**Kick-off: indoor transport robot with shelf rack**

Hospitals, laboratories and light assembly plants pay people to walk totes between departments. We will build them an autonomous mobile transport robot with a removable shelf rack. Plan on 200 a year.

**Duty.** It carries 100 kg at up to 1.5 m/s, on ramps of 5% and over sills and gaps of 20 mm. It works a ten-hour shift of driving and waiting, then recharges within four hours from a 100 to 230 V socket. If power fails it must stop, and hold on the ramp. One person must be able to push a stopped robot aside.

**Space.** At most 700 mm wide, 1,000 mm long and 1,600 mm high, counting anything that swings. It turns round in a 1.2 m aisle. The bare deck lies no higher than 400 mm. Unladen mass stays under 100 kg, for our service van's lift.

**Load interfaces.** Customers' modules bolt down with four M10 screws on 620 x 410 mm, and take 24 V at up to 10 A. The rack uses the same points. It holds two totes, 585 x 450 and 500 x 455 mm, one above the other, with 200 N allowed on each shelf and both tote bottoms between 600 and 1,150 mm from the floor. Staff wipe the rack with disinfectant every day.

**Safety and surroundings.** It must detect people on every side, whichever way it moves. Stop functions are Category 3 to ISO 13849-1. Rooms are dry; IP20 is enough.

**Cost.** Factory cost under EUR 12,000. All tooling together under EUR 50,000.

**Means.** We are a mid-sized machine builder with our own machining, fabrication and assembly. Foundries, extruders, plastics moulders and formers, toolmakers, platers, painters, board assemblers and the usual component distributors are within reach.

**Design reasoning**

I start with the weights. I budget 81 kg for the robot with rack and empty totes, so the loaded machine is 181 kg, or 1,776 N. A 5% ramp pulls back with 89 N, and rolling resistance at 2% adds about 36 N. Two driven wheels of 125 mm diameter then need 125 x 0.0625 / 2 = 3.9 N m each. At 1.5 m/s they turn at 229 rpm.

The 1.2 m aisle settles where those wheels go. With the driven axle at one end, 305 mm behind the middle, the far corner would sweep a radius of about 790 mm. I put the axle 36 mm behind the middle and a castor near each corner. The widest corner then sweeps 542 mm.

## Grip with 0 or 100 kg on board

Six wheels fixed to a stiff frame lose grip: a sill lifts the driven pair or leaves it hanging. Spring-loaded drive wheels are the usual cure, but the load more than doubles here. I want about 450 N on each driven wheel when loaded. Springs set for that push with 900 N, and the empty robot weighs only 795 N, so they would lift it off its castors.

Instead, each drive wheel shares a rocking arm with the castor behind it, without springs. The pivot is 115 mm behind the middle and the front castors are 305 mm ahead, so the arms take 305/420 = 73% of a centred load. The wheel is 79 mm ahead of the pivot and the castor swivel 190 mm behind, so the wheel gets 190/269 = 71% of that. With a centred load on level floor, about half the weight is on the driven wheels: 455 N each loaded, 205 N empty.

A sill sets the travel. With the rear castor 20 mm up in reverse, the arm tilts by atan(20/231) = 4.9°, less 0.9° for the body's own pitch. Buffers stop it at 4.1° that way and 6.5° the other. The rear buffer is hard polyurethane, because the castor's plate and tyre have little room inside the side cover. The front one is rubber.

The wheel stands outboard of the arm and pries on its pivot. I therefore put the two plastic bushes at the ends of an 82 mm tube. The outer one sees about 1,000 N, or 2.3 MPa, on a 20 mm shaft held at both ends.

## Driving, and standing still without power

Each wheel has a bought gearmotor: 250 W, 24 V, with a 12:1 planetary gearbox. It gives 0.8 x 12 x 0.9 = 8.6 N m rated and 26 peak, against 3.9 needed, and runs at 2,750 of its 3,000 rpm. With brake and encoder each is 183 mm long, so the two lie end to end across the robot with 8 mm between them.

Fitting the wheel straight on the 14 mm gearbox shaft would be cheap. But 455 N at 35.5 mm is 16 N m, or 60 MPa reversing every turn beside a keyway, and a threefold jolt makes it 180. The wheel runs on two 6907 bearings on a hollow spindle instead. A keyed flange reaches through the spindle and carries torque only.

A relay shorts the motor windings when power fails, which slows the robot but gives no torque at rest. Each motor therefore has a spring-applied 1 N m brake. That is 12 N m at the wheel, against 2.8 on the ramp. A rocker switch beside the mains inlet lifts both brakes for pushing.

## Seeing all round

One scanner in front would leave the rear blind, and this robot reverses and turns on the spot. Two 270° safety scanners at opposite corners cover the circle. They hang head down with the beam at 188 mm, in an open slot between the lower covers, which end at 182.5 mm, and the top cover, which begins at 212 mm. The light band stands back in the same slot. A depth camera and four ultrasonic sensors look for what that one plane misses.

The safety controller reads both scanners, the stop button and both motor encoders, and opens two contactors in series.

## A frame that carries the load past its covers

Bolted aluminium profile needs no welding, but I would still have to add sheet troughs for the low battery and stiff seats for the pivots. A casting needs large patterns for 200 a year. I choose laser-cut steel, tabbed together and welded: a 4 mm S355 floor plate, with 2 mm S235 walls and troughs to hold the mass down. The tabs locate the pieces, so the weld fixture stays simple. The pivot seats are reamed in line after welding.

Four 30 mm square posts carry the M10 threads on 620 x 410. They stand 3 mm above the deck, so a module presses on steel and never on plastic. 1,000 N makes 250 N per post. The front posts stand directly on the castor plates. The rear ones begin higher, on gussets, because the rear castors rock beneath them.

The covers are vacuum-formed ABS. An injection tool for a cover of 890 x 580 would, by my estimate, use up the tooling budget alone. Forming asks for draft (1.5° on the walls) and generous radii, mostly 10 mm or more. One side-cover tool serves both sides, since the lower body repeats when turned half round; the end covers share another. Only the two small corner guards, with their bosses and ribs, and the wheel treads justify moulds.

The rack is welded stainless 304: 20 mm square tube and folded 1.5 mm shelves at 693 and 1,020 mm. Bolted profile would be quicker to change, but its grooves hold dirt and disinfectant. The posts leave 600 mm for the 585 mm tote, which is lifted in from the side over a stop of 10 mm tube. The stops on both sides are 465 mm apart, for the 455 mm tote, and reach 20 mm above the shelf. The rack drops over four spigots in the M10 threads. Cone-point screws wedge under a 45° flank on each and pull the feet down.

## Power, cables and access

Modules want 24 V, so the battery is 24 V, 40 Ah, and feeds them without a converter. It sits low in the front trough, with the charger in the rear one. Motor leads rise through floor grommets close to the arm pivots, with slack for the swing. The harness crosses under two deck beams, clear of the way by which the battery lifts out.

Assembly goes: weld, ream and coat the frame; turn it over for the arms and castors; fit electrics, scanners and beams; then harness, battery and cross ties, lower covers, top cover and rack. For service, four set screws free the rack; with the rack's and the stop button's leads unplugged, the top cover lifts off.

## What holds and what must be proved

- Payload: not shown yet. A centred load puts 250 N on each post and 455 N on each driven wheel, but the welded arms, pivot seats and floor have yet to be worked out for jolts, fatigue and a load off centre; to be tested off centre. The 200 N shelves are to be tested over sills.
- Speed: met at 24 V, 2,750 of 3,000 rpm; to be tested on a nearly flat battery. Ramp: met, driving and holding.
- Gaps: met; a wheel sinks 0.8 mm into 20 mm. Sills: missed from rest, loaded or empty; to be tested with a run-up. Loaded, the trailing front castors carry 535 N and need 1.08 times that, about 580 N, of push, while the tyres grip with about 550 N at a friction of 0.6. Empty, both forces shrink alike. Creeping up to a sill therefore spins the wheels, and the robot needs a run-up. At full speed a sill may push an arm against the side cover. The driving program must therefore have the sills on its map, back off and take them at a speed, to be found by test, that carries the robot over and keeps the arms off the covers. Will you accept that? If no speed does both, the side covers need more room. Climbing from rest takes much larger wheels: at that friction a driven wheel climbs only a seventh of its radius.
- Shift: not shown with the rack and to be tested, missed with a powered module. 960 Wh / 95 W = 10.1 h, with no reserve for ageing. Electronics take about 74 W of that, without the contactors' coils. Rolling loaded at 1.5 m/s takes 36 x 1.5 = 54 W before losses, so the other 21 W allow driving for at most 39% of the shift. What share will yours be? The battery must be sized from it. A powered module shortens the shift, at 10 A to 960 / 335 = 2.9 h. What will your modules draw on average? The battery and the charger must grow to suit. A steady 10 A takes 335 x 10 = 3,350 Wh, or 3.5 times the present battery: 28 kg instead of 8, which puts the robot with its rack past 100 kg, and 420 mm tall on the same base, under a deck at 352. That case needs a denser battery, whose weight and room must be checked.
- Recharge: to be tested. 40 Ah / 15 A = 2.7 h plus the final taper.
- Size: met. 580 mm wide over the covers and 608 with castors turned outward; 890 long; 1,414 high; deck at 352, posts at 355. The stop button's box stands on the deck, up to 440.
- Aisle: met, 1.08 m. Mass: met with the 40 Ah battery, 81 kg by budget.
- M10 pattern, tote sizes and shelf heights: met. The modules' 24 V supply: to be tested at 10 A. Its fuse and socket are rated for just that, which leaves nothing for warmth under the deck, so both must be rated higher.
- Wiping: to be tested. Tubes and shelves are stainless, and so are the rack's set screws, the call box's screws and the rivets' mandrels, since blackened or zinc-plated steel may rust there. The set screws must be tried for seizing in their stainless nuts.
- All-round detection, Category 3, IP20 and the stop on power failure: to be tested. Category 3 also needs a fault analysis, from the sensors to the contactors and brakes.
- Pushing aside: to be tested with a charged battery, missed with a flat one away from a socket. The release needs power, either from the battery with its switch on or from the plugged-in charger. A hand release that works without current and closes when let go must replace the rocker switch, which, left on, lets the robot roll down a ramp; one person must be able to hold it while pushing, and like the switch it must keep the contactors open. Its room beside the motors has to be worked out, and so has a way to open the shorted windings while pushing: they carry 38 A at 1.5 m/s, near the 40 A of peak torque, and so drag with roughly 300 N at 0.5 m/s. The push is then to be tested.
- Cost: not costed, so neither the EUR 12,000 per robot nor the EUR 50,000 for tooling is shown; both need suppliers' prices before release. Formed covers, shared tools, self-locating sheet and bought drives and castors serve it.

Two more trade-offs are mine. Totes held sideways only by friction would load without lifting, but one sliding off could hit someone. Both open sides of each shelf therefore have a raised stop, and loading means lifting the tote 20 mm over it. Whether the totes stay behind the stops over sills is to be tested. And the two kinds of buffer share their size and thread but must not be swapped, so the hard rear ones are yellow and the rubber ones black.

The model that follows still lacks the hand release, the way to open the windings and, for powered modules, the bigger battery and charger and the stronger fuse and socket. Do not release it for building before it has them and the sums still open are done; only the speed for sills can follow, from tests on the first robot, and the side covers' tool must wait for it.

design.py (build123d, millimetres) builds the pieces and their assembly, and ends with product, the parts list, where each made piece names the folder of its shop programs. Its other words: bodies: what moves as one, the first standing still; joins: how the copies of a body hold; joints: a tree, each at 0 in the pose drawn; stops: copies that meet at the end of a range; couples: gears, screws, belts and cables; rolls: how it runs on the floor; cables: drawn only; order: each copy with the way it comes from, and how far; show: about six seconds of the product at work; along: threaded on before the wire is fixed; carries: the load of its use; yearly: how many are made in a year; spec: the ratings, loads, sizes and flows of such a product; drives: what moves each axis; tools: tool points with their payload; unit: two parts of one bought reducer or screw. Part 1 of 4:

FILE: design.py
"""X is the robot's left, -y is forward. Covers, walls and scanners repeat when turned 180 degrees about z."""
import functools
import math

from build123d import *


# Top cover
BODY_L, BODY_W, DECK_Z = 890, 580, 352
SKIRT_L, SKIRT_W, SKIRT_R = 856, 544, 55
RIM_Z, SHOULDER_Z = 212, 312
FLARE_FROM = 152  # the side walls swing out over the scanners from here
DECK_L, DECK_W, DECK_R = 770, 460, 15
COVE_R, SHOULDER_R, DECK_EDGE_R = 28, 10, 10  # the formed sheet draws no tighter edges
DRAFT, DECK_DRAFT = 1.5, 5
TOP_WALL = 4
FIX_X, FIX_Y, FIX_OPENING, OPENING_R = 205, 310, 32, 3
PORTS = {"stop": (152.5, -278.5, 60, 37), "power": (175.5, -142, 30, 60)}  # x, y, width, length
EYE_L, EYE_H, EYE_PITCH, EYE_Z = 47, 28, 78, 277

# Lower covers, light band and corner guards
SIDE_X, END_Y, PAN_DEPTH, PAN_R = 267, 423, 42, 10
PAN_WALL = 3
CLEARANCE, ARM_Z, PAN_TOP, ARCH_R, ROLL_R = 50, 139.5, 182.5, 70, 20
SIDE_SPAN, SIDE_FOOT = (-343, 371), 177
END_SPAN, END_FOOT = (-217, 187), 100
WHEEL_NOTCH, NOTCH_R = (216, 22), 6
SIDE_TOP_SCREWS, SIDE_LOW_SCREWS = (-250, 0, 250), (-152, 152)
END_TOP_SCREWS, END_LOW_SCREWS = (-90, 90), (-50, 50)
SCREW_IN = 12  # cover screws, from the rim
SONAR_X, SONAR_Z, SONAR_PITCH, SONAR_D = 134, 156, 26, 16
SERVICE_WINDOW, SERVICE_R, SERVICE_Z = (156, 64), 8, 106  # in the rear cover, for a hand at the battery switch and the mains plug
LED_Z = 193
BAND_WALL, BAND_OUT, BAND_FOOT = 2, 8, 10  # the band stays behind the edges of the scanners' fans
BAND_Z = (183, 187, 215)  # lip, foot, top
BAND_SCREW_Z = 204
SIDE_BAND, SIDE_BAND_SCREWS = (-316, 339), (-280, 0, 280)
END_BAND, END_BAND_SCREWS = (-184, 150), (-134, 134)
GUARD_R, GUARD_Z, GUARD_WALL, GUARD_DRAFT = 42, 138, 3, 3
PANEL_AT, PANEL_W, PANEL_TOP = (-207.5, -362.5), 56, 215
BUTTON_D, BUTTON_PITCH, BUTTON_Z = 19, 26, 200
GUARD_BOSSES, GUARD_RIB = [(-215, -355), (-200, -370), (-196.5, -351.5)], 2.2

# Frame: 4 mm floor, 2 mm walls with clinch nuts, tabbed together and MAG welded
FLOOR_T, THICK, THIN, CLINCH_HOLE, STANDOFF_HOLE = 4, 3, 2, 5.4, 7.1
TAB, TAB_SHORT, TAB_PLAY = 20, 0.5, 0.2  # a tab ends just short of the far face
SIDE_TABS, END_TABS, TUB_TABS, OUTRIGGER_TABS, SERVICE_TABS = (-190, 0, 190), (-60, 0, 60), (-330, -130), (125, 205), (-30, 30)
WELD_NUTS = {6: (11, 5, 8, 0.75), 8: (14, 6.5, 10.5, 0.9)}  # DIN 929: across flats, height, pilot and its length
FLOOR_Z = 155
FLOOR_TOP = FLOOR_Z + FLOOR_T
FLOOR_X, FLOOR_Y = 246, 404
WALL_X, WALL_Y = 220, 375
WALL_TOP, END_WALL_TOP, END_WALL_W = DECK_Z - TOP_WALL, 302, 300
WALL_LIP = 16
WINDOW, WINDOW_Z, WINDOW_PITCH = (165, 76), 274, 190
POST, POST_R, POST_TOP, POST_THREAD = 30, 3, DECK_Z + 3, 24  # the posts stand proud, so a module never clamps the deck
REAR_POST_Z, POST_LEDGE = 196, 2  # the rear posts begin above the rocking castors
GUSSET_Y, GUSSET_FOOT, GUSSET_TOP, GUSSET_TAB = 301, 100, 250, 128
TIE_H, TIE_T, TIE_Z, TIE_PITCH, TIE_THREAD = 24, 5, 334, 18, 9  # the ties come off for the battery
BEAM, BEAM_Y, BEAM_TOP, HANG_Z = (30, 22), 80, WALL_TOP - THIN, 330  # two beams back the deck and carry the harness
LOOM_Z, LOOM_TIES = 286, (-45, 45)
TUB_W, TUB_Z, TUB_END = 188, 53.5, 378
TUNNEL = (-10, 82)  # the gearmotors swing between the tubs
TONGUE = (140, 401)
SERVICE_HOLE = (332, 82, 20)  # y, z, diameter
SERVICE_Y, INLET_X, SWITCH_X, RELEASE_X = 376, 42, -32, 68  # the panel that closes the rear tub, and its parts as seen from behind
BAYS = [(-229, 172, 262), (231, 144, 262)]  # y, width, length of the floor's openings
ARM_WAY, PAD_WAY, PAD_ROOM = 182, (262, 345), 3  # y of the floor's openings for the swing arms and their castors; room beside them
PAD_HEAD = (258, 180)  # y and z of the notch over them
OUTRIGGER_FOOT, OUTRIGGER_LEG, OUTRIGGER_BEAM = 24, 40, (44, 16)
OUTRIGGER_HOLE = 14  # from the web to its screw
DRIVE_GROMMET, WALL_GROMMET, CAMERA_GROMMET = (35, 28), (20, 15), (25, 19)  # hole and bore: each passes its leads' plugs
GROMMET_X, GROMMET_Y, MOTOR_LEAD, BRAKE_LEAD, ENCODER_LEAD = 38, 74, 47, 37, 28
GROMMET_Z, LEAD_Z, SONAR_LEAD = 174, 172, 120
SIDE_LEAD, END_LEAD, CAMERA_LEAD = 215, -90, -106  # where the leads of LED strips and camera pass the walls
EARTH_AT, EARTH_Z = (-125, 345), FLOOR_TOP + 2.5

# Wheels and castors
WHEEL_R, WHEEL_W, TRACK, WHEEL_Y = 62.5, 32, 445, 36
CASTOR_X, CASTOR_Y, TRAIL = 203, 305, 38
CASTOR_PLATE, CASTOR_HOLES = (77, 63), (60, 46)
FORK_HEAD, FORK_GAP, FORK_T, FORK_LEG = 58, 38, 3, 30
FORK_RIB = (27, 6)  # from the axle, and half its width
CASTORS = {"front right": (-1, -1, 108), "front left": (1, -1, 156), "rear right": (-1, 1, -35), "rear left": (1, 1, 10)}  # side, end, degrees from trailing

RATIO = 12
GEAR_X, GEAR_D, GEAR_L, MOTOR_L, ROTOR_D, ENCODER_L = 187, 60, 62, 80, 36, 12
BRAKE_D, BRAKE_L, BRAKE_GAP = 56, 29, 0.15  # a spring-applied holding brake between motor and encoder
BRAKE_DISC, BRAKE_HUB = (40, 5), (14, 10)  # diameter and length
PILOT_D, GEAR_PCD, SHAFT_D, SHAFT_L = 40, 52, 14, 35
KEY_W, KEY_L, KEY_AT = 5, 20, 22  # DIN 6885 A
ARM_X, ARM_T, ARM_HOLE, ARM_LOW, ARM_HIGH = 182, 8, 61, 22, 112
HEEL_Y, HEEL_Z = 107, 35  # the heel behind the wheel is raised from 22, to clear a 20 mm sill
CREST_Y, CREST_Z, CREST_R, ARM_END = 262, 176, 112, 325  # the arm rises behind the side cover's arch to the castor's pad
RIB_Y, RIB_H = 305, 6  # it ends as a rib on the pad, low enough to rise under the post's gusset
PIVOT_Y, PIVOT_Z = 115, 75
BUMP, DROOP = -6.5, 4.1  # degrees: the travel for a 20 mm sill, forward and in reverse
NOSE_R, NOSE = 10, 95
PAD_W, PAD_SPAN, PAD_NOTCH, PAD_RELIEF = 82, (268, 339), 283, (30, 8)  # the relief passes the rear scanner's bracket
CASTOR_PAD_T = 6  # the pad rocks inside the side cover
HANGER_X, HANGER_SPAN, HANGER_R = 194, (84, 134), 19
SPINDLE_FLANGE, SPINDLE_PCD, SPINDLE_BORE = (84, 7), 74, 27
BEARING = (35, 55, 10)  # 6907-2RS
BEARING_GAP, END_PLAY = 2, 0.15
SPINDLE_SEAT = BEARING[0] - 0.02  # g6: the inner rings stand still, and slide on by hand
CLIP_T, CLIP_GROOVE = 1.5, (33, 1.6)  # DIN 471
HUB_X, HUB_D, HUB_PCD = (TRACK - WHEEL_W) / 2, 105, 68
TREAD_KEY = (1, 5)  # depth and width of the groove that the tread grips
CAP_D, CAP_T, CAP_BOSS = 80, 4, (25, 36)
BOSS_D, BOSS_L, BOSS_SPIGOT, BOSS_SCREW = 32, 14, 24, 8
TUBE_X, TUBE_D, TUBE_L = 110, 30, 82
PIVOT_D, BUSH = 20, (23, 21.5, 30, 1.5)  # outside, length, flange, its thickness
PIVOT_R, PIVOT_THREAD, PIVOT_GROOVE = PIVOT_D / 2 - 0.025, 20, (18, 6.4)
BUFFER_D, BUFFER_H, BUFFER_STUD, BUFFER_THREAD = 25, 20, 6, 10

# Scanners, head down, their backs toward the middle
SCANNER_AT, SCANNER_R, SCANNER_W, SCANNER_BACK = (235, -390), 46, 102, 53
SCANNER_Z = (152, 174, 203, 206, 304)  # where blind cap, conical window, neck and housing begin, and the top
SCAN_PLANE = 116  # from the housing's top: the beam sweeps through the slot between the lower covers and the top cover
SCANNER_SCREWS = [(u, z) for u in (-18, 18) for z in (225, 265)]
BRACKET_T, BRACKET_BEND, NECK, NECK_TOP = 4, 8, (-24, 14), 194  # the bracket passes between the covers
BRACKET_EAR, EAR_SCREWS, EAR_THREAD = (217, 291), (226, 282), 10  # it is screwed to a load post
DOWEL, DOWEL_Z, BRACKET_GAP = (5, 20), 254, 1.5  # it is levelled about a dowel, and the floor's edge backs it against knocks
DOWEL_WALL, DOWEL_CHAMFER, DOWEL_SLOT = 1, 1, 0.6
SHIELD_R, SHIELD_Z = 52, 146

# Electrics
BATTERY, BATTERY_Y, PAD_T = (170, 260, 120), -229, 3
STRAP_W, STRAP_SCREW_X = 40, 112
FOAM, FOAM_SQUEEZED = (160, STRAP_W, 6), 4
STOP_W, STOP_LEG, STOP_T = 10, 40, 8
CHARGER, CHARGER_Y = (130, 200, 70), 216
CONTROLLER, CONTROLLER_Y = (140, 110, 34), -18
COMPUTER, COMPUTER_AT = (108, 112, 50), (-123, 130)
EAR = 8  # screws stand this far beyond a unit's ends
BOARD, BOARD_R, BOARD_AT, BOARD_HOLES, BOARD_LIFT = (100, 130, 1.6), 3, (126, 125), (90, 120), 10
RAIL_X, RAIL_Y, RAIL_L, RAIL_H = 160, -110, 320, 7.5  # EN 60715, 35 x 7.5
MODULES = {  # side, width along the rail, height, terminals at each end
    "Circuit breaker": (1, 18, 70, 1), "Latching relay": (1, 36, 72, 3), "First contactor": (1, 54, 86, 4), "Second contactor": (1, 54, 86, 4),
    "Precharge resistor": (1, 18, 60, 1), "Power terminals": (1, 60, 50, 5), "Brake relay": (1, 48, 78, 3),
    "Safety controller": (-1, 112, 121, 8), "Stop optocoupler": (-1, 18, 70, 1), "Converter": (-1, 40, 100, 1), "Signal terminals": (-1, 60, 50, 5), "Router": (-1, 38, 105, 2),
    "Brake module": (-1, 30, 70, 3)}
MODULE_L, MODULE_SHOULDER, TERMINAL_X = 84, 44, 33
ROW_Y, MODULE_PLAY = RAIL_Y - RAIL_L / 2 + 16, 0.2  # where each rail's row of units begins; a unit's room at either side
END_CLAMP = (55, 5.2, 35)  # one at each end of a row keeps it from sliding along its rail
CAMERA, CAMERA_SCREW_X = (150, 44, 30), 60
SPEAKER, SPEAKER_HOLES, SPEAKER_Z = (70, 54, 30), 56, 262  # frame, opening, depth
INLET, INLET_CUT, INLET_DEPTH = (31, 36, 3), (27.5, 32), 45  # IEC 60320 C14: flange, cut-out, depth with its boot
SWITCH_D, SWITCH_DEPTH, SWITCH_SCREWS, SWITCH_POLES = 40, 44, (-29, 29), (-9, 9)
RELEASE, RELEASE_CUT, RELEASE_DEPTH = (15, 21, 2), (13, 19.4), 12.5  # the brakes' release, a 21 x 15 rocker switch: rim, cut-out, depth
RELEASE_TAB, RELEASE_TABS = (4.8, 0.8, 7.5), (0, 7)
PLATE_Z, PLATE_X, PLATE_SPAN, PLATE_SCREWS = BEAM_TOP, 116, (-292, -105), (-270, -125)
SOCKETS = {  # place; panel thread, its pitch and length; flange and its height; bore and its depth; nut across flats
    "Stop": ((140, PORTS["stop"][1]), 16, 1.5, 15, 20, 4, 12, 9, 19),  # M12 A
    "Call": ((170, PORTS["stop"][1]), 10, 0.75, 12, 13, 3, 8, 7, 12),  # M8 A
    "Power": ((PORTS["power"][0], -156), 20, 1, 18, 24, 4, 16, 9, 24),
    "Network": ((PORTS["power"][0], -126), 16, 1.5, 15, 20, 4, 12, 9, 19)}  # M12 D
LED = (10, 2.5)

# Rack, TIG welded
RACK_TUBE, RACK_WALL, RACK_TOP, VENT_D = 20, 1.5, 1348, 3
FOOT, CAP_H = 36, 3  # the feet trap the top cover
SPIGOT_D, SPIGOT_H, SPIGOT_THREAD, SPIGOT_KEY = 16, 45, 16, (8, 9)  # the rack drops over four spigots
LOCK_Z, LOCK_GROOVE = 15, (12, 3.5)  # a set screw over each foot goes into the spigot's groove: its floor's diameter and width
LOCK_TIP, LOCK_GAP = 1.5, 0.5  # the cone point stays off that floor and wedges under a 45 degree flank, which pulls the foot down
SHELF, SHELF_Z, SHELF_T, SHELF_LIP = (400, 628), (693, 1020), 1.5, 13
SHELF_RETURN = 6.5
SHELF_STOP, STOP_ROOM, STOP_RISE = (10, 1, 15), 465, 15  # a tube across each open side: diameter, wall and bend; the room between two; its middle over the shelf
SIGN, SIGN_Z, RIVET_HOLE = (444, 200, 2), 1222, 3.3
SIGN_HOLE, SIGN_SLOT = 3.5, 5  # a hole locates the sign and a slot takes up the posts' spacing; both have room for the powder coat
BALL_D, BALL_H, STUD_L, STUD_FLANGE = 32, 29, 12, (9, 1)  # DIN 319 E32 on an ISO 13918 stud
CALL_BOX, CALL_AT, CALL_Z = (84, 84, 54), (167, -278), RACK_TOP + CAP_H
CALL_SCREWS = [(-22, 0), (6, 26)]
STATION, STATION_AT, STATION_BASE, STATION_PITCH = (145, 78, 52), (91, -337), 9, 47
STATION_SCREWS = [(-55, -12), (55, -12)]
TIES_Z = (470, 730, 1055)
COUPLER_L, COUPLER_SPAN = 30, (400, 450)  # in the call box's lead, where it slants from the deck to the post
BLUE_TOTE, BLUE_AT = (450, 585, 96), (0, -4)
DARK_TOTE, DARK_AT = (455, 500, 78), (0, 45)

EDGE_BREAK = 0.3  # 45 degrees, on the cut pieces that are too long for the tumbler

MIN_Z = (Align.CENTER, Align.CENTER, Align.MIN)
MAX_Z = (Align.CENTER, Align.CENTER, Align.MAX)
CLEAR = {3: 3.4, 4: 4.5, 5: 5.5, 6: 6.6, 8: 9, 10: 11}  # ISO 273, medium
PITCH = {3: 0.5, 4: 0.7, 5: 0.8, 6: 1, 8: 1.25, 10: 1.5}


def tan(degrees):
    return math.tan(math.radians(degrees))


def ring(count, diameter, first=0):
    return [(diameter / 2 * math.cos(a), diameter / 2 * math.sin(a)) for a in (math.radians(first + 360 * k / count) for k in range(count))]


def grid(x, y):
    return [(i * x / 2, j * y / 2) for i in (-1, 1) for j in (-1, 1)]


def twice(points):
    """The points, and the same turned 180 degrees about z."""
    return [*points, *((-x, -y) for x, y in points)]


def ears(size, at):
    return [(at[0] + x, at[1] + y) for x, y in grid(size[0] - 30, size[1] + 2 * EAR)]


def corner(u, v):
    """A place at the front left scanner: u across it, v toward its back."""
    return SCANNER_AT[0] + (u - v) * math.sqrt(0.5), SCANNER_AT[1] + (u + v) * math.sqrt(0.5)


def nose():
    """y and z of the middle of the arm's nose, and the y at which it meets its buffer."""
    a = math.radians(-BUMP)
    high = (FLOOR_Z - BUFFER_H - PIVOT_Z - NOSE_R - NOSE * math.sin(a)) / math.cos(a)
    return PIVOT_Y - NOSE, PIVOT_Z + high, round(PIVOT_Y - NOSE * math.cos(a) + high * math.sin(a))


BUFFERS = [(s * (ARM_X + ARM_T / 2), nose()[2]) for s in (1, -1)]
GROMMETS = [(s * GROMMET_X, GROMMET_Y) for s in (1, -1)]
HANGER_TAB, PAD_TOP = sum(HANGER_SPAN) / 2, FLOOR_Z + CASTOR_PAD_T
PIVOT_X = TUB_W / 2 - THIN
PIVOT_L = HANGER_X + ARM_T - PIVOT_X
SIDE_SCREW_X, END_SCREW_Y = SIDE_X - PAN_DEPTH + SCREW_IN, END_Y - PAN_DEPTH + SCREW_IN
CASTOR_NOTCH = (PAD_WAY[0], SIDE_SPAN[1] - PAN_R, 27, 172)  # in a side cover: from, to, depth, top; the rear tyre swivels in it
STANDOFFS = twice([(SIDE_SCREW_X, y) for y in SIDE_TOP_SCREWS] + [(x, -END_SCREW_Y) for x in END_TOP_SCREWS])
FRONT_BOLTS, REAR_BOLTS = ([(s * CASTOR_X + i, e * CASTOR_Y + j) for s in (-1, 1) for i, j in grid(*CASTOR_HOLES)] for e in (-1, 1))
RAIL_SCREWS = [(s * RAIL_X, RAIL_Y + e * (RAIL_L / 2 - 7)) for s in (1, -1) for e in (-1, 1)]
STRAP_SCREWS = [(s * STRAP_SCREW_X, BATTERY_Y) for s in (1, -1)]
BOARD_SCREWS = [(BOARD_AT[0] + x, BOARD_AT[1] + y) for x, y in grid(*BOARD_HOLES)]
END_LEADS = [(x, GROMMET_Z) for x in (-SONAR_LEAD, SONAR_LEAD, END_LEAD)]
FIX_POINTS = grid(2 * FIX_X, 2 * FIX_Y)
BATTERY_Z = TUB_Z + THIN + PAD_T
BATTERY_TOP = BATTERY_Z + BATTERY[2]
STRAP_Z = BATTERY_TOP + FOAM_SQUEEZED
POST_Z = POST_TOP + THICK
RAIL_Z = RACK_TOP - RACK_TUBE / 2
PLUGS = {  # the interface board's connectors, from its middle
    "power": (-41, -44), "can": (-41, -24), "host": (-41, -1), "start": (-41, 16), "sleep": (-41, 29), "relay": (-41, 42),
    **{f"light {k + 1}": (41, -44 + 18 * k) for k in range(4)}, **{f"sonar {k + 1}": (-27 + 18 * k, 56) for k in range(4)}}


# ---------------------------------------------------------------- shared features

def bent(points, t, r):
    """The section of a sheet whose middle runs through the points, bent with inner radius r."""
    p = [Vector(q) for q in points]
    left = [Vector(0, 0, t / 2).cross((b - a).normalized()) for a, b in zip(p, p[1:])]
    shifts = [left[0], *((a + b) / (1 + 4 * a.dot(b) / t**2) for a, b in zip(left, left[1:])), left[-1]]
    with BuildSketch() as section:
        Polygon(*(q + s for q, s in zip(p, shifts)), *(q - s for q, s in zip(p[::-1], shifts[::-1])), align=None)
        for q, shift, a, b in zip(p[1:], shifts[1:], left, left[1:]):
            inward = shift * math.copysign(1, a.cross(b).Z)
            fillet(section.vertices().sort_by_distance(q + inward)[0], r)
            fillet(section.vertices().sort_by_distance(q - inward)[0], r + t)
    return section.sketch


def turned(profile):
    """A body of revolution about z from (radius, z) corners."""
    with BuildPart() as body:
        with BuildSketch(Plane.XZ):
            Polygon(*profile, align=None)
        revolve(axis=Axis.Z)
    return body.part


def drilled(plane, points, d, depth, point=False):
    """Holes into the plane, against its normal, with a 118 degree point where they are blind."""
    tip = d / 2 / tan(59) if point else 0
    hole = turned([(0, 0), (d / 2, 0), (d / 2, -depth), (0, -depth - tip)])
    return [plane * Pos(*p) * hole for p in points]


def tapped(plane, points, d, depth):
    """Blind threads, with the tap drill three pitches deeper."""
    core, deep = (d - PITCH[d]) / 2, depth + 3 * PITCH[d]
    hole = turned([(0, 0), (d / 2, 0), (d / 2, -depth), (core, -depth), (core, -deep), (0, -deep - core / tan(59))])
    return [plane * Pos(*p) * hole for p in points]


def tabs(plane, places, t, into=FLOOR_T):
    """Tabs along the plane's x that stand out along its z, on a sheet that lies about its xz."""
    with BuildPart() as row:
        with Locations(plane), Locations([(x, 0) for x in places]):
            Box(TAB, t, into - TAB_SHORT, align=MIN_Z)
    return row.part.solids()


def slots(places, across, t, turn=0):
    """For the tabs of a sheet that lies about the line y = across. The laser cuts no slot narrower than the floor is thick, so in
    a wider slot one face locates the tab: the outer and the inner by turns."""
    wide, length = max(t + TAB_PLAY, FLOOR_T), TAB + TAB_PLAY
    with BuildSketch() as row:
        with Locations(Rot(0, 0, turn)), Locations([(x, across + (-1) ** k * (wide - t - TAB_PLAY) / 2) for k, x in enumerate(places)]):
            Rectangle(length, wide)
    return row.sketch


# ---------------------------------------------------------------- covers

def flare_radius(run, wall, tip):
    """The arc that leaves a straight wall and meets the flared corner's radius."""
    rise = tip - SKIRT_R - wall
    return (run**2 + rise**2 - SKIRT_R**2) / (2 * (rise + SKIRT_R))


def skirt_outline(inset):
    a, b, r = SKIRT_W / 2, SKIRT_L / 2, SKIRT_R - inset
    centre = Vector(BODY_W / 2 - SKIRT_R, SKIRT_R - BODY_L / 2)
    front = Vector(0, -b - flare_radius(centre.X, b, BODY_L / 2))
    side = Vector(a + flare_radius(-centre.Y - FLARE_FROM, a, BODY_W / 2), -FLARE_FROM)
    p, q = (centre + (c - centre).normalized() * r for c in (front, side))
    with BuildSketch() as outline:
        with BuildLine():
            for s in (1, -1):
                Line((s * (SKIRT_R - a), s * (inset - b)), (0, s * (inset - b)))
                TangentArc((0, s * (inset - b)), p * s, tangent=(s, 0))
                RadiusArc(p * s, q * s, -r)
                TangentArc((s * (a - inset), -s * FLARE_FROM), q * s, tangent=(0, -s))
                Line((s * (a - inset), -s * FLARE_FROM), (s * (a - inset), s * (b - SKIRT_R)))
                RadiusArc((s * (a - inset), s * (b - SKIRT_R)), (s * (a - SKIRT_R), s * (b - inset)), -r)
        make_face()
    return outline.sketch


@functools.cache
def top_cover_form(inset=0, below=0):
    """The cover's outer body, or with an inset the room inside it."""
    outline = Pos(0, 0, RIM_Z - below) * skirt_outline(inset - below * tan(DRAFT))
    with BuildPart() as form:
        extrude(outline, SHOULDER_Z - inset - RIM_Z + below, dir=(0, 0, 1), taper=DRAFT)
        fillet(form.edges().group_by(Axis.Z)[-1], SHOULDER_R - inset)
        grow = (DECK_Z - SHOULDER_Z + inset) * tan(DECK_DRAFT) - inset
        with BuildSketch(Plane.XY.offset(SHOULDER_Z - inset)):
            RectangleRounded(DECK_W + 2 * grow, DECK_L + 2 * grow, DECK_R + grow)
        extrude(amount=DECK_Z - SHOULDER_Z, taper=DECK_DRAFT)
        fillet(form.edges().group_by(Axis.Z)[-1], DECK_EDGE_R - inset)
        shoulder = form.faces().filter_by(Plane.XY).sort_by(Axis.Z)[1]
        fillet(shoulder.inner_wires()[0].edges(), COVE_R + inset)
    return form.part


def make_top_cover():
    outside, room = top_cover_form(), top_cover_form(TOP_WALL, 1)
    with BuildPart() as cover:
        add(outside)
        add(room, mode=Mode.SUBTRACT)
        with BuildSketch(Plane.XY.offset(DECK_Z)):
            with Locations(FIX_POINTS):
                RectangleRounded(FIX_OPENING, FIX_OPENING, OPENING_R)
            for x, y, w, l in PORTS.values():
                with Locations((x, y)):
                    RectangleRounded(w, l, OPENING_R)
            with Locations(STATION_AT), Locations(STATION_SCREWS):
                Circle(CLEAR[4] / 2)
        extrude(amount=-2 * TOP_WALL, mode=Mode.SUBTRACT)
        with BuildSketch(Plane.XZ.offset(BODY_L / 2)):
            with Locations((-EYE_PITCH / 2, EYE_Z), (EYE_PITCH / 2, EYE_Z)):
                SlotOverall(EYE_L, EYE_H)
        extrude(amount=-30, mode=Mode.SUBTRACT)
    return cover.part


@functools.cache
def pan_form(span, foot, inset=0, below=0):
    """A lower cover lying on its rim: x along it, y its height over the floor, z outward."""
    i = inset - below * tan(DRAFT)
    top, arm, low, side, r = PAN_TOP - i, ARM_Z + i, CLEARANCE + i, foot - i, ARCH_R + i
    with BuildPart() as form:
        with BuildSketch(Plane.XY.offset(-below)) as outline:
            Polygon((-side, low), (side, low), (side, arm), (span[1] - i, arm), (span[1] - i, top), (span[0] + i, top), (span[0] + i, arm), (-side, arm), align=None)
            fillet([v for v in outline.vertices() if abs(abs(v.X) - side) + abs(v.Y - arm) < 0.01], r)
        extrude(amount=PAN_DEPTH - inset + below, taper=DRAFT)
        fillet(form.faces().sort_by(Axis.Z)[-1].edges().sort_by(Axis.Y)[0], ROLL_R - inset)
        sharp = [e for e in form.edges() if e.center().Z > 1 and (e.center().Y > ARM_Z - 1 or abs(e.center().X) > foot - inset - 2)]
        fillet([e for e in sharp if e.center().Z > PAN_DEPTH - inset - 0.1 or e.center().Y < CLEARANCE + ROLL_R / 2 or min(abs(e.center().X - x) for x in span) < inset + 2], PAN_R - inset)
    return form.part


def pan(span, foot, top_screws, low_screws):
    outside, room = pan_form(span, foot), pan_form(span, foot, PAN_WALL, 1)
    screws = drilled(Plane.ZX.offset(PAN_TOP), [(SCREW_IN, x) for x in top_screws], CLEAR[5], 2 * PAN_WALL)  # oversize: the cover grows with heat
    screws += drilled(Plane.XZ.offset(-CLEARANCE), [(x, SCREW_IN) for x in low_screws], CLEAR[5], 2 * PAN_WALL)
    with BuildPart() as cover:
        add(outside)
        add([room, *screws], mode=Mode.SUBTRACT)
    return cover.part


def make_side_cover():
    shell = pan(SIDE_SPAN, SIDE_FOOT, SIDE_TOP_SCREWS, SIDE_LOW_SCREWS)
    with BuildPart() as cover:
        add(shell)
        with BuildSketch(Plane.XZ.offset(-CLEARANCE)):  # room for the drive wheel
            RectangleRounded(WHEEL_NOTCH[0], 2 * WHEEL_NOTCH[1], NOTCH_R)
        extrude(amount=-3 * PAN_WALL, mode=Mode.SUBTRACT)
        near, far, deep, top = CASTOR_NOTCH
        with BuildSketch(Plane.XZ.offset(-top)):  # room for the castors' heads, and for the rear one to rock
            with Locations((-(near + far) / 2, 0), ((near + far) / 2, 0)):
                RectangleRounded(far - near, 2 * deep, NOTCH_R)
        extrude(amount=top - ARM_Z + PAN_WALL, mode=Mode.SUBTRACT)
    return cover.part


SONAR_HOLES = [(s * SONAR_X + e * SONAR_PITCH / 2, SONAR_Z) for s in (-1, 1) for e in (-1, 1)]


def make_end_cover():
    shell = pan(END_SPAN, END_FOOT, END_TOP_SCREWS, END_LOW_SCREWS)
    with BuildPart() as cover:
        add(shell)
        with BuildSketch(Plane.XY.offset(PAN_DEPTH)):
            with Locations(SONAR_HOLES):
                Circle(SONAR_D / 2)
        extrude(amount=-2 * PAN_WALL, mode=Mode.SUBTRACT)
    return cover.part


def make_rear_end_cover():
    plain = make_end_cover()
    with BuildPart() as cover:
        add(plain)
        with BuildSketch(Plane.XY.offset(PAN_DEPTH)):
            with Locations((0, SERVICE_Z)):
                RectangleRounded(*SERVICE_WINDOW, SERVICE_R)
        extrude(amount=-PAN_WALL - 2, mode=Mode.SUBTRACT)
    return cover.part


def band_section():
    """Out from the frame's wall, and height: a top leg that stands out from the wall, the lit face, and a small foot."""
    t, (lip, foot, top) = BAND_WALL, BAND_Z
    return [(0, top), (0, top - t), (BAND_OUT - t, top - t), (BAND_OUT - t, lip), (BAND_FOOT, lip), (BAND_FOOT, foot - 1), (BAND_FOOT - 1, foot), (BAND_OUT, foot), (BAND_OUT, top)]


def light_band(span, screws):
    with BuildPart() as band:
        with BuildSketch(Plane.YZ.offset(span[0])):
            Polygon(*[(z, out) for out, z in band_section()], align=None)
        extrude(amount=span[1] - span[0], dir=(1, 0, 0))
        with Locations([(x, BAND_SCREW_Z) for x in screws]):
            Hole(CLEAR[5] / 2)
    return band.part


def make_side_light_band():
    return light_band(SIDE_BAND, SIDE_BAND_SCREWS)


def make_end_light_band():
    return light_band(END_BAND, END_BAND_SCREWS)


PANEL = Plane((*PANEL_AT, 0), x_dir=(1, -1, 0), z_dir=(-1, -1, 0))  # y is up
GUARD_LID = PAN_TOP + 0.5
GUARD_OUT, GUARD_IN = (1 - SIDE_X, 1 - END_Y), (END_SPAN[0] - 0.5, -SIDE_SPAN[1] - 0.5)  # its corner, and the covers' ends


def guard_form(inset=0):
    """The bumper's outer body, or with an inset the room inside it."""
    with BuildPart() as form:
        with BuildSketch(Plane.XY.offset(GUARD_Z)):
            RectangleRounded(-2 * (GUARD_OUT[0] + inset), -2 * (GUARD_OUT[1] + inset), GUARD_R - inset)
        extrude(amount=GUARD_LID + GUARD_WALL - inset - GUARD_Z, taper=GUARD_DRAFT)
        fillet(form.edges().group_by(Axis.Z)[-1], 8 - inset)
        for way in ((1, 0), (0, 1)):
            split(bisect_by=Plane((*GUARD_IN, GUARD_Z), z_dir=(*way, tan(GUARD_DRAFT))), keep=Keep.BOTTOM)
    return form.part


def guard_lid():
    """It lies over the covers' ends and carries the panel, with a tongue over the inner boss."""
    (x0, y0), (x1, y1) = GUARD_OUT, GUARD_IN
    (left_x, left_y), (right_x, right_y) = (tuple(PANEL.from_local_coords((s * (PANEL_W / 2 + GUARD_WALL + 0.2), 0)))[:2] for s in (-1, 1))
    x, y = GUARD_BOSSES[-1]
    return [(x0 + 12, y1 - 4), (x1 - 4, y0 + 12), (right_x, right_y), (right_x, right_y + 9), (x + 16, y + 6), (x + 6, y + 16), (left_x + 9, left_y), (left_x, left_y)]


def guard_moulding():
    """Drawn at the front right corner: a bumper between the covers' ends, and the button panel over it."""
    outside, top = guard_form(), GUARD_LID + GUARD_WALL
    shell, under_lid = outside - guard_form(GUARD_WALL), Plane(PANEL.origin + (0, 0, GUARD_LID), x_dir=PANEL.x_dir)
    with BuildPart() as guard:
        with BuildSketch(under_lid):  # a rib from the bumper to the bosses
            Rectangle(GUARD_RIB, 2 * GUARD_R, align=(Align.CENTER, Align.MAX))
        extrude(amount=FLOOR_TOP - GUARD_LID, taper=0.5)
        add(outside, mode=Mode.INTERSECT)
        add(shell)
        with BuildSketch(Plane.XY.offset(GUARD_LID)):
            Polygon(*guard_lid(), align=None)
        extrude(amount=GUARD_WALL)
        with BuildSketch(Plane.XY.offset(GUARD_LID)):  # three bosses stand on the floor plate
            with Locations(GUARD_BOSSES):
                Circle(4.8)
        extrude(amount=FLOOR_TOP - GUARD_LID, taper=1)
        with BuildSketch(under_lid):
            Rectangle(16, GUARD_RIB)
            Rectangle(GUARD_RIB, GUARD_R)
        extrude(amount=FLOOR_TOP - GUARD_LID, taper=0.5)
        with BuildSketch(under_lid.offset(GUARD_WALL)):
            Rectangle(PANEL_W, GUARD_WALL, align=(Align.CENTER, Align.MIN))
        extrude(amount=PANEL_TOP - top, taper=0.5)
        with BuildSketch(Plane.XY.offset(FLOOR_TOP)):  # pilot holes, cored up to the lid
            with Locations(GUARD_BOSSES):
                Circle(1.7)
        extrude(amount=GUARD_LID - FLOOR_TOP, taper=0.5, mode=Mode.SUBTRACT)
    return guard.part


def make_corner_guard():
    moulding = guard_moulding()
    with BuildPart() as guard:
        add(moulding)
        with BuildSketch(PANEL):
            with Locations((-BUTTON_PITCH / 2, BUTTON_Z), (BUTTON_PITCH / 2, BUTTON_Z)):
                Circle(BUTTON_D / 2 + 0.25)
        extrude(amount=-GUARD_WALL, mode=Mode.SUBTRACT)
    return guard.part


# ---------------------------------------------------------------- frame

SCANNER = Pos(*SCANNER_AT) * Rot(0, 0, 45)  # x across the scanner, y toward its back


def make_floor_plate():
    back, edge = corner(0, SCANNER_BACK + BRACKET_T + BRACKET_GAP), 338  # the outline passes behind the scanners' brackets
    half = [(-190, -FLOOR_Y), (back[0] - FLOOR_Y - back[1], -FLOOR_Y), (back[0] - edge - back[1], -edge), (FLOOR_X, -edge),
            (FLOOR_X, PAD_WAY[1]), (WALL_X + 2, PAD_WAY[1]), (WALL_X + 2, 364), (208, WALL_Y + 3), (190, WALL_Y + 3)]
    threads = STANDOFFS + RAIL_SCREWS + STRAP_SCREWS + ears(CONTROLLER, (0, CONTROLLER_Y)) + ears(COMPUTER, COMPUTER_AT) + [EARTH_AT]
    inside, near, far = CASTOR_X - PAD_W / 2 - PAD_ROOM, ARM_X - PAD_ROOM, ARM_X + ARM_T + PAD_ROOM
    way = [(inside, PAD_WAY[1]), (inside, PAD_WAY[0]), (near, PAD_WAY[0]), (near, ARM_WAY), (far, ARM_WAY), (far, PAD_WAY[0]), (FLOOR_X, PAD_WAY[0]), (FLOOR_X, PAD_WAY[1])]
    mortises = [row for turn in (0, 180) for row in (
        slots(SIDE_TABS, WALL_X - THIN / 2, THIN, turn + 90), slots(END_TABS, WALL_Y - THIN / 2, THIN, turn),
        *(slots(TUB_TABS, s * (TUB_W - THIN) / 2, THIN, turn + 90) for s in (-1, 1)),
        *(slots(OUTRIGGER_TABS, y - OUTRIGGER_HOLE + THIN / 2, THIN, turn) for y in SIDE_LOW_SCREWS))]
    mortises += [row for s in (-1, 1) for row in (slots([HANGER_TAB], s * (HANGER_X + ARM_T / 2), ARM_T, 90), slots([s * GUSSET_TAB], GUSSET_Y, FLOOR_T))]
    with BuildPart() as floor:
        with BuildSketch(Plane.XY.offset(FLOOR_Z)) as outline:
            Polygon(*twice(half), align=None)
            for s in (-1, 1):
                Polygon(*[(s * x, y) for x, y in way[::s]], align=None, mode=Mode.SUBTRACT)
            fillet(outline.vertices(), 3)
            for y, w, l in BAYS:
                with Locations((0, y)):
                    RectangleRounded(w, l, 6, mode=Mode.SUBTRACT)
            with Locations((-FIX_X, -FIX_Y), (FIX_X, -FIX_Y)):  # the front posts go through, onto the castors' plates
                RectangleRounded(POST + 0.3, POST + 0.3, POST_R, mode=Mode.SUBTRACT)
            add(mortises, mode=Mode.SUBTRACT)
            for d, points in ((WELD_NUTS[8][2], FRONT_BOLTS), (DRIVE_GROMMET[0], GROMMETS), (6, BUFFERS), (CLEAR[4], twice(GUARD_BOSSES)), (3, BOARD_SCREWS), (4, threads)):
                with Locations(points):
                    Circle(d / 2, mode=Mode.SUBTRACT)
        extrude(amount=FLOOR_T)
    return floor.part


def tub(inner, wall_holes, nuts):
    """Drawn as the front one: a channel that is closed at its inner end, with a tongue for the end cover."""
    x, z, zone = (TUB_W - THIN) / 2, TUB_Z + THIN / 2, 2 * THIN + 2
    channel = Plane.XZ.offset(-inner + zone) * bent([(-x, FLOOR_Z), (-x, z), (x, z), (x, FLOOR_Z)], THIN, THIN)
    end = Plane.YZ * bent([(inner - zone, z), (inner - THIN / 2, z), (inner - THIN / 2, TUB_Z + 40)], THIN, THIN)
    tenons = [tab for s in (-1, 1) for tab in tabs(Plane((s * x, 0, FLOOR_Z), x_dir=(0, 1, 0)), TUB_TABS, THIN)]
    with BuildPart() as part:
        extrude(channel, TUB_END + inner - zone, dir=(0, -1, 0))
        extrude(end, TUB_W / 2 - 2 * zone, dir=(1, 0, 0), both=True)
        add(tenons)
        with BuildSketch(Plane.XY.offset(TUB_Z)):
            with Locations((0, -TUB_END)):
                RectangleRounded(TONGUE[0], 2 * (TONGUE[1] - TUB_END), 5)
        extrude(amount=THIN)
        with Locations([(x, -END_SCREW_Y, TUB_Z + THIN) for x in END_LOW_SCREWS] + [(x, y, TUB_Z + THIN) for x, y in nuts]):
            Hole(CLINCH_HOLE / 2, THIN)
        with BuildSketch(Plane.YZ):
            for y, high, d in [(-SERVICE_HOLE[0], *SERVICE_HOLE[1:]), *wall_holes]:
                with Locations((y, high)):
                    Circle(d / 2)
        extrude(amount=TUB_W, both=True, mode=Mode.SUBTRACT)
    return part.part


def make_front_tub():
    return tub(TUNNEL[0], [], [])


def make_rear_tub():
    plain = tub(-TUNNEL[1], [(-PIVOT_Y, PIVOT_Z, BOSS_SPIGOT + 0.3)], ears(CHARGER, (0, -CHARGER_Y)))
    with BuildPart() as part:
        add(plain)
        with Locations([(x, THIN / 2 - SERVICE_Y, TUB_Z) for x in SERVICE_TABS]):
            Box(TAB + TAB_PLAY, THIN + TAB_PLAY, THIN, align=MIN_Z, mode=Mode.SUBTRACT)
    return part.part


def make_service_panel():
    """It closes the rear tub; x across, y up, z outward from its outer face."""
    low = TUB_Z + THIN
    tenons = tabs(Plane((0, low, -THIN / 2), x_dir=(1, 0, 0), z_dir=(0, -1, 0)), SERVICE_TABS, THIN, THIN)
    with BuildPart() as panel:
        with BuildSketch() as outline:
            with Locations((0, low)):
                Rectangle(TUB_W - 2 * THIN - TAB_PLAY, FLOOR_Z - low, align=(Align.CENTER, Align.MIN))
            chamfer(outline.vertices().group_by(Axis.Y)[0], 3)
            with Locations((INLET_X, SERVICE_Z)):
                RectangleRounded(*INLET_CUT, 2, mode=Mode.SUBTRACT)
            with Locations((RELEASE_X, SERVICE_Z)):
                Rectangle(*RELEASE_CUT, mode=Mode.SUBTRACT)
            with Locations((SWITCH_X, SERVICE_Z)):
                Circle(SWITCH_D / 2 + 0.5, mode=Mode.SUBTRACT)
                with Locations([(x, 0) for x in SWITCH_SCREWS]):
                    Circle(CLINCH_HOLE / 2, mode=Mode.SUBTRACT)
        extrude(amount=-THIN)
        add(tenons)
    return panel.part


def wall_tabs(places):
    return tabs(Plane((0, FLOOR_TOP, -THIN / 2), x_dir=(1, 0, 0), z_dir=(0, -1, 0)), places, THIN)


def make_side_wall():
    """x along the robot, y up, z outward from its outer face."""
    half, tenons = FIX_Y - POST / 2, wall_tabs(SIDE_TABS)
    section = Plane.YZ * bent([(FLOOR_TOP, -THIN / 2), (WALL_TOP - THIN / 2, -THIN / 2), (WALL_TOP - THIN / 2, -WALL_LIP)], THIN, THIN)
    with BuildPart() as wall:
        extrude(section, half, dir=(1, 0, 0), both=True)
        add(tenons)
        with BuildSketch():
            with Locations((0, WINDOW_Z)), GridLocations(WINDOW_PITCH, 0, 3, 1):
                RectangleRounded(*WINDOW, 20)
            with Locations((-half, FLOOR_TOP), (half, FLOOR_TOP)):  # the castor's pad rises under whichever end is the rear
                RectangleRounded(2 * (half - PAD_HEAD[0]), 2 * (PAD_HEAD[1] - FLOOR_TOP), 5)
            with Locations((-BEAM_Y, WALL_TOP), (BEAM_Y, WALL_TOP)):  # the deck beams drop in through the lip
                RectangleRounded(BEAM[0] + 2, 7 * THIN, 2)
            with Locations([(x, BAND_SCREW_Z) for x in SIDE_BAND_SCREWS]):
                Circle(STANDOFF_HOLE / 2)
            with Locations([(x, HANG_Z) for x in (*PLATE_SCREWS, -BEAM_Y, BEAM_Y)]):
                Circle(CLEAR[4] / 2)
            with Locations((SIDE_LEAD, GROMMET_Z)):
                Circle(WALL_GROMMET[0] / 2)
        extrude(amount=-WALL_LIP, mode=Mode.SUBTRACT)
    return wall.part


def make_end_wall():
    """x across the robot, y up, z outward. It takes the camera in front and the loudspeaker behind."""
    x, tenons = (END_WALL_W - THIN) / 2, wall_tabs(END_TABS)
    section = Plane.XZ.offset(-FLOOR_TOP) * bent([(-x, -WALL_LIP), (-x, -THIN / 2), (x, -THIN / 2), (x, -WALL_LIP)], THIN, THIN)
    with BuildPart() as wall:
        extrude(section, END_WALL_TOP - FLOOR_TOP, dir=(0, 1, 0))
        add(tenons)
        with BuildSketch():
            with Locations((0, SPEAKER_Z)):
                Circle(SPEAKER[1] / 2)
                with Locations(grid(SPEAKER_HOLES, SPEAKER_HOLES)):
                    Circle(CLINCH_HOLE / 2)
            with Locations([(x, BAND_SCREW_Z) for x in END_BAND_SCREWS]):
                Circle(STANDOFF_HOLE / 2)
            with Locations((-CAMERA_SCREW_X, EYE_Z), (CAMERA_SCREW_X, EYE_Z)):
                Circle(CLEAR[4] / 2)
            with Locations(END_LEADS):
                Circle(WALL_GROMMET[0] / 2)
            with Locations((CAMERA_LEAD, EYE_Z)):
                Circle(CAMERA_GROMMET[0] / 2)
        extrude(amount=-THIN, mode=Mode.SUBTRACT)
    return wall.part


def make_outrigger():
    """A knee between tub and floor plate, arched over the swing arm; its foot takes a screw of the side cover."""
    out, zone, (root, thin) = FLOOR_X - 1, TUB_Z + 2 * THIN + 2, OUTRIGGER_BEAM
    foot = Plane.YZ.offset(out) * bent([(THIN / 2, zone), (THIN / 2, TUB_Z + THIN / 2), (OUTRIGGER_FOOT, TUB_Z + THIN / 2)], THIN, THIN)
    tenons = tabs(Plane((0, THIN / 2, FLOOR_Z)), OUTRIGGER_TABS, THIN)
    with BuildPart() as knee:
        with BuildSketch(Plane.XZ) as web:
            Polygon((TUB_W / 2, FLOOR_Z), (TUB_W / 2, FLOOR_Z - root), (out - OUTRIGGER_LEG, FLOOR_Z - thin), (out - OUTRIGGER_LEG, zone), (out, zone), (out, FLOOR_Z), align=None)
            fillet(web.vertices().sort_by_distance((out - OUTRIGGER_LEG, FLOOR_Z - thin))[0], 8)
        extrude(amount=THIN, dir=(0, 1, 0))
        extrude(foot, OUTRIGGER_LEG, dir=(-1, 0, 0))
        add(tenons)
        with Locations((SIDE_SCREW_X, OUTRIGGER_HOLE, TUB_Z + THIN)):
            Hole(CLINCH_HOLE / 2, THIN)
    return knee.part


TIE_SCREWS = (-TIE_PITCH / 2, TIE_PITCH / 2)
DOWEL_DEPTH = DOWEL[1] - BRACKET_T


def load_post(foot, more):
    """The fixing point and the scanner's holes are cut in the welded frame, all in one jig."""
    holes = tapped(Plane.XY.offset(POST_TOP), [(0, 0)], 10, POST_THREAD)  # module fixing point, M10 x 1.5 6H
    holes += tapped(Plane.XZ.offset(POST / 2), [(x, TIE_Z) for x in TIE_SCREWS], 5, TIE_THREAD)
    holes += tapped(Plane.YZ.offset(POST / 2), [(0, z) for z in EAR_SCREWS], 6, EAR_THREAD)
    holes += drilled(Plane.YZ.offset(POST / 2), [(0, DOWEL_Z)], DOWEL[0], DOWEL_DEPTH + 1, point=True)
    with BuildPart() as post:
        with BuildSketch(Plane.XY.offset(foot)):
            RectangleRounded(POST, POST, POST_R)
        extrude(amount=POST_TOP - foot)
        add(holes + more, mode=Mode.SUBTRACT)
    return post.part


def make_load_post():
    return load_post(FLOOR_Z, [])


def make_rear_load_post():
    """It is welded between a side wall and a gusset, and has the swing arm's buffer under it."""
    return load_post(REAR_POST_Z, tapped(Plane((0, 0, REAR_POST_Z), z_dir=(0, 0, -1)), [(0, 0)], 6, BUFFER_THREAD))

def make_post_gusset():
    """It stands beside the castor's opening and reaches over it, with a ledge for the post; its middle plane is y = 0."""
    side, face = CASTOR_X - PAD_W / 2 - 2 * PAD_ROOM, FIX_X - POST / 2
    tenon = tabs(Plane((0, 0, FLOOR_TOP), x_dir=(1, 0, 0), z_dir=(0, 0, -1)), [GUSSET_TAB], FLOOR_T)
    with BuildPart() as gusset:
        with BuildSketch(Plane.XZ) as outline:
            Polygon((GUSSET_FOOT, FLOOR_TOP), (side, FLOOR_TOP), (side, PAD_HEAD[1]), (face - 12, PAD_HEAD[1] + 2), (face + POST_LEDGE, REAR_POST_Z - 6), (face + POST_LEDGE, REAR_POST_Z),
                    (face, REAR_POST_Z), (face, GUSSET_TOP), (face - 12, GUSSET_TOP), (GUSSET_FOOT, FLOOR_TOP + 12), align=None)
            fillet(outline.vertices().sort_by_distance((side, PAD_HEAD[1]))[0], 6)
        extrude(amount=FLOOR_T / 2, both=True)
        add(tenon)
    return gusset.part


def make_cross_tie():
    with BuildPart() as tie:
        with BuildSketch():
            RectangleRounded(2 * FIX_X + POST + 6, TIE_H, 3)
            with Locations([(s * FIX_X + x, 0) for s in (-1, 1) for x in TIE_SCREWS]):
                Circle(CLEAR[5] / 2, mode=Mode.SUBTRACT)
        extrude(amount=TIE_T)
    return tie.part


def make_deck_beam():
    """A channel between the side walls, open downward, with a tab at each end; its top is z = 0."""
    (w, high), t = BEAM, THIN
    x, y, zone, low = WALL_X - 1.5 * t, (w - t) / 2, 2 * t + 2, HANG_Z - BEAM_TOP
    channel = Plane.YZ * bent([(-y, -high), (-y, -t / 2), (y, -t / 2), (y, -high)], t, t)
    tabs = Plane.XZ * bent([(-x, low - 9), (-x, -t / 2), (x, -t / 2), (x, low - 9)], t, t)
    with BuildPart() as beam:
        extrude(channel, WALL_X - t - zone, both=True)
        extrude(tabs, w / 2 - zone, both=True)
        with Locations((0, 0, low)):
            Cylinder(CLINCH_HOLE / 2, 2 * WALL_X, rotation=(0, 90, 0), mode=Mode.SUBTRACT)
    return beam.part


EAR_X = FIX_X + POST / 2 + BRACKET_T
EAR_HOLES = {7: EAR_SCREWS, 5.2: [DOWEL_Z]}


def make_scanner_bracket():
    """About the scanner's axis. Its foot is the shield under the head; its ear lies on the load post's outer face."""
    t, half = BRACKET_T, 28
    mid, low, turn = SCANNER_BACK + t / 2, SHIELD_Z + t / 2, SCANNER_BACK + t / 2 + (EAR_X - t / 2 - SCANNER_AT[0]) * math.sqrt(2)
    knee = Plane.YZ.offset(NECK[0]) * bent([(mid, NECK_TOP), (mid, low), (40, low)], t, BRACKET_BEND)
    ear = Pos(0, 0, BRACKET_EAR[0]) * bent([(half, mid), (turn, mid), (turn + 20, mid + 20)], t, BRACKET_BEND)
    holes = drilled(Plane.XZ.offset(-SCANNER_BACK), SCANNER_SCREWS, CLEAR[5], t)  # their play levels the scanner in roll, and that of the ear's in pitch
    for d, heights in EAR_HOLES.items():
        holes += [SCANNER.inverse() * h for h in drilled(Plane.YZ.offset(EAR_X), [(-FIX_Y, z) for z in heights], d, t)]
    with BuildPart() as bracket:
        with BuildSketch(Plane.XY.offset(SHIELD_Z)):
            Circle(SHIELD_R)
            Polygon((NECK[0], 41), (-70, -5), (-70, -70), (70, -70), (70, -13), (NECK[1], 43), align=None, mode=Mode.INTERSECT)  # clear of both covers
        extrude(amount=t)
        extrude(knee, NECK[1] - NECK[0], dir=(1, 0, 0))
        with BuildSketch(Plane.XZ.offset(-SCANNER_BACK)) as back:
            Polygon((NECK[1], NECK_TOP), (half, 212), (half, BRACKET_EAR[1]), (-half, BRACKET_EAR[1]), (-half, 212), (NECK[0], NECK_TOP), align=None)
            fillet(back.vertices().group_by(Axis.Y)[-1].sort_by(Axis.X)[0], 6)
        extrude(amount=t, dir=(0, 1, 0))
        extrude(ear, BRACKET_EAR[1] - BRACKET_EAR[0], dir=(0, 0, 1))
        add(holes, mode=Mode.SUBTRACT)
    return bracket.part


def make_connector_plate():
    """It holds the sockets under both openings of the deck."""
    web, top = WALL_X - THIN - THICK / 2, PLATE_Z - THICK / 2
    section = Plane.XZ.offset(-PLATE_SPAN[0]) * bent([(PLATE_X, top), (web, top), (web, HANG_Z - 10)], THICK, THICK)
    nuts = drilled(Plane.YZ.offset(WALL_X), [(y, HANG_Z) for y in PLATE_SCREWS], CLINCH_HOLE, 2 * THICK)
    with BuildPart() as plate:
        extrude(section, PLATE_SPAN[1] - PLATE_SPAN[0], dir=(0, 1, 0))
        with Locations((PLATE_X, PLATE_SPAN[0], PLATE_Z)):  # beside the load post
            Box(FIX_X - POST / 2 - 3 - PLATE_X, 8, THICK, align=(Align.MIN, Align.MAX, Align.MAX))
        for at, d, *_ in SOCKETS.values():
            with Locations((*at, PLATE_Z)):
                Hole(d / 2 + 0.15, THICK)
        add(nuts, mode=Mode.SUBTRACT)
    return plate.part


def make_battery_strap():
    x, low, high = BATTERY[0] / 2 + 4, FLOOR_TOP + THIN / 2, STRAP_Z + THIN / 2
    end = STRAP_SCREW_X + 5
    section = Plane.XZ * bent([(-end, low), (-x, low), (-x, high), (x, high), (x, low), (end, low)], THIN, THIN)
    with BuildPart() as strap:
        extrude(section, STRAP_W / 2, both=True)
        with Locations([(x, 0, FLOOR_TOP + THIN) for x, _ in STRAP_SCREWS]):
            Hole(CLEAR[4] / 2, THIN)
    return strap.part


def make_strap_pad():
    """Drawn free: the strap squeezes it onto the battery by a third."""
    with BuildPart() as pad:
        with BuildSketch():
            RectangleRounded(FOAM[0], FOAM[1], 4)
        extrude(amount=FOAM[2])
    return pad.part


def make_battery_pad():
    with BuildPart() as pad:
        with BuildSketch():
            RectangleRounded(BATTERY[0], BATTERY[1], 8)
        extrude(amount=PAD_T)
    return pad.part


def make_battery_stop():
    """It lies on the floor plate, round one end of the battery."""
    w, l, _ = BATTERY
    with BuildPart() as stop:
        with BuildSketch():
            with Locations((0, (STOP_LEG - l - STOP_W) / 2)):
                RectangleRounded(w + 2 * STOP_W, STOP_LEG + STOP_W, 4)
            RectangleRounded(w, l, 8, mode=Mode.SUBTRACT)
        extrude(amount=STOP_T)
    return stop.part


def make_interface_board():
    with BuildPart() as board:
        with BuildSketch():
            RectangleRounded(BOARD[0], BOARD[1], BOARD_R)
            with Locations(grid(*BOARD_HOLES)):
                Circle(1.6, mode=Mode.SUBTRACT)
        extrude(amount=BOARD[2])
    return board.part


# ---------------------------------------------------------------- drive and suspension

def swing_arm_blank():
    """In the frame's y and z, from its inner face: the wheel's seat and the nose ahead of the pivot, the neck to the castor's pad behind it."""
    r, arch = NOSE_R, (SIDE_FOOT + ARCH_R, ARM_Z - ARCH_R)
    low, heel, belly, back = ARM_LOW + r, HEEL_Z + r, CLEARANCE + 2 + r, ARM_HIGH - r
    end, flush = CASTOR_Y - CASTOR_PLATE[1] / 2 - 1, FLOOR_Z + TAB_SHORT
    with BuildPart() as arm:
        with BuildSketch(Plane.YZ) as outline:
            Polygon(nose()[:2], (WHEEL_Y - 34, WHEEL_R + 18), (WHEEL_Y - 34, WHEEL_R - 10), (WHEEL_Y - 20, low), (WHEEL_Y + 20, low), (WHEEL_Y + 32, heel), (HEEL_Y - r, heel),
                    (HEEL_Y - r, belly), (SIDE_FOOT - r, belly), (SIDE_FOOT - r, back), (WHEEL_Y + 24, back), align=None)
            offset(amount=r)
            with BuildLine():
                crest = CenterArc((CREST_Y, CREST_Z - CREST_R), CREST_R, 90, 85)
                Polyline(crest @ 1, (SIDE_FOOT, arch[1]))
                CenterArc(arch, ARCH_R, 180, -90)
                Polyline((arch[0], ARM_Z), (end, ARM_Z), (end, flush), (PAD_NOTCH, flush), (PAD_NOTCH, PAD_TOP), (ARM_END, PAD_TOP),
                         (ARM_END, PAD_TOP + RIB_H), (RIB_Y, PAD_TOP + RIB_H), (PAD_NOTCH, CREST_Z), crest @ 0)
            make_face()
            for near, radius in (((HEEL_Y, belly - r), 5), ((WHEEL_Y + 36, HEEL_Z), r), ((SIDE_FOOT - 16, ARM_HIGH), 2 * r), ((WHEEL_Y + 26, ARM_HIGH), 2 * r)):
                fillet(outline.vertices().sort_by_distance(near)[0], radius)
            with Locations((PIVOT_Y, PIVOT_Z)):
                Circle(TUBE_D / 2 + 0.15, mode=Mode.SUBTRACT)
            with Locations((WHEEL_Y, WHEEL_R)):
                Circle(ARM_HOLE / 2, mode=Mode.SUBTRACT)
                with Locations(ring(6, SPINDLE_PCD)):
                    Circle(2.5, mode=Mode.SUBTRACT)
        extrude(amount=ARM_T, dir=(1, 0, 0))
    return arm.part


def make_left_swing_arm():
    blank = swing_arm_blank()
    with BuildPart() as arm:
        add(blank)
        cut = [wire for face in arm.faces().filter_by(Plane.YZ) for wire in face.wires() if wire.bounding_box().size.Y > TUBE_D]  # the outline and both bores
        chamfer([edge for wire in cut for edge in wire.edges()], EDGE_BREAK)
    return arm.part


def make_right_swing_arm():
    left = make_left_swing_arm()
    with BuildPart() as arm:
        add(left)
        mirror(about=Plane.YZ, mode=Mode.REPLACE)
    return arm.part


def make_castor_pad():
    """About the left rear castor's axis, with a notch for the arm; the right one is turned over."""
    near, far = (y - CASTOR_Y for y in PAD_SPAN)
    with BuildPart() as pad:
        with BuildSketch():
            with Locations((0, (near + far) / 2)):
                RectangleRounded(PAD_W, far - near, 8)
            with Locations((0, far)):
                RectangleRounded(PAD_RELIEF[0], 2 * PAD_RELIEF[1], 6, mode=Mode.SUBTRACT)
            with Locations((ARM_X + ARM_T / 2 - CASTOR_X, near)):
                Rectangle(ARM_T + TAB_PLAY, 2 * (PAD_NOTCH - PAD_SPAN[0]), mode=Mode.SUBTRACT)
            with Locations(grid(*CASTOR_HOLES)):
                Circle(4, mode=Mode.SUBTRACT)
        extrude(amount=CASTOR_PAD_T)
    return pad.part


def pivot_hanger_blank(bore):
    tenon = tabs(Plane((0, 0, FLOOR_Z), x_dir=(0, 1, 0)), [HANGER_TAB], ARM_T)
    with BuildPart() as blank:
        with BuildSketch(Plane.YZ):
            Polygon(*((y, FLOOR_Z) for y in HANGER_SPAN[::-1]), (PIVOT_Y - HANGER_R, PIVOT_Z), (PIVOT_Y + HANGER_R, PIVOT_Z), align=None)
            with Locations((PIVOT_Y, PIVOT_Z)):
                Circle(HANGER_R)
                Circle(bore / 2, mode=Mode.SUBTRACT)
        extrude(amount=ARM_T / 2, both=True)
        add(tenon)
    return blank.part


def make_pivot_hanger():
    """It carries the pivot's outer end, and is reamed in line with the boss; its middle plane is x = 0."""
    blank = pivot_hanger_blank(PIVOT_D)  # H7
    with BuildPart() as hanger:
        add(blank)
        chamfer([edge for edge in hanger.edges().filter_by(GeomType.CIRCLE) if edge.radius < HANGER_R - 1], 0.5)
    return hanger.part


def make_pivot_tube():
    with BuildPart() as tube:
        Cylinder(TUBE_D / 2, TUBE_L, align=MIN_Z)
        Hole(BUSH[0] / 2)  # H7, for the bushes
        chamfer(tube.edges().filter_by(GeomType.CIRCLE), 0.5)
    return tube.part


def make_pivot_boss():
    """From the tub's outer face; its set screw, in the shaft's groove, keeps that in and from turning."""
    out, spigot, bore, c = BOSS_D / 2, BOSS_SPIGOT / 2, PIVOT_D / 2, 0.5
    body = turned([(bore + c, -THIN), (spigot - c, -THIN), (spigot, c - THIN), (spigot, 0), (out, 0), (out, BOSS_L - c), (out - c, BOSS_L),
                   (bore + c, BOSS_L), (bore, BOSS_L - c), (bore, c - THIN)])
    thread = drilled(Plane.XZ.offset(out), [(0, BOSS_SCREW)], 6, out)
    with BuildPart() as boss:
        add(body)
        add(thread, mode=Mode.SUBTRACT)
    return boss.part
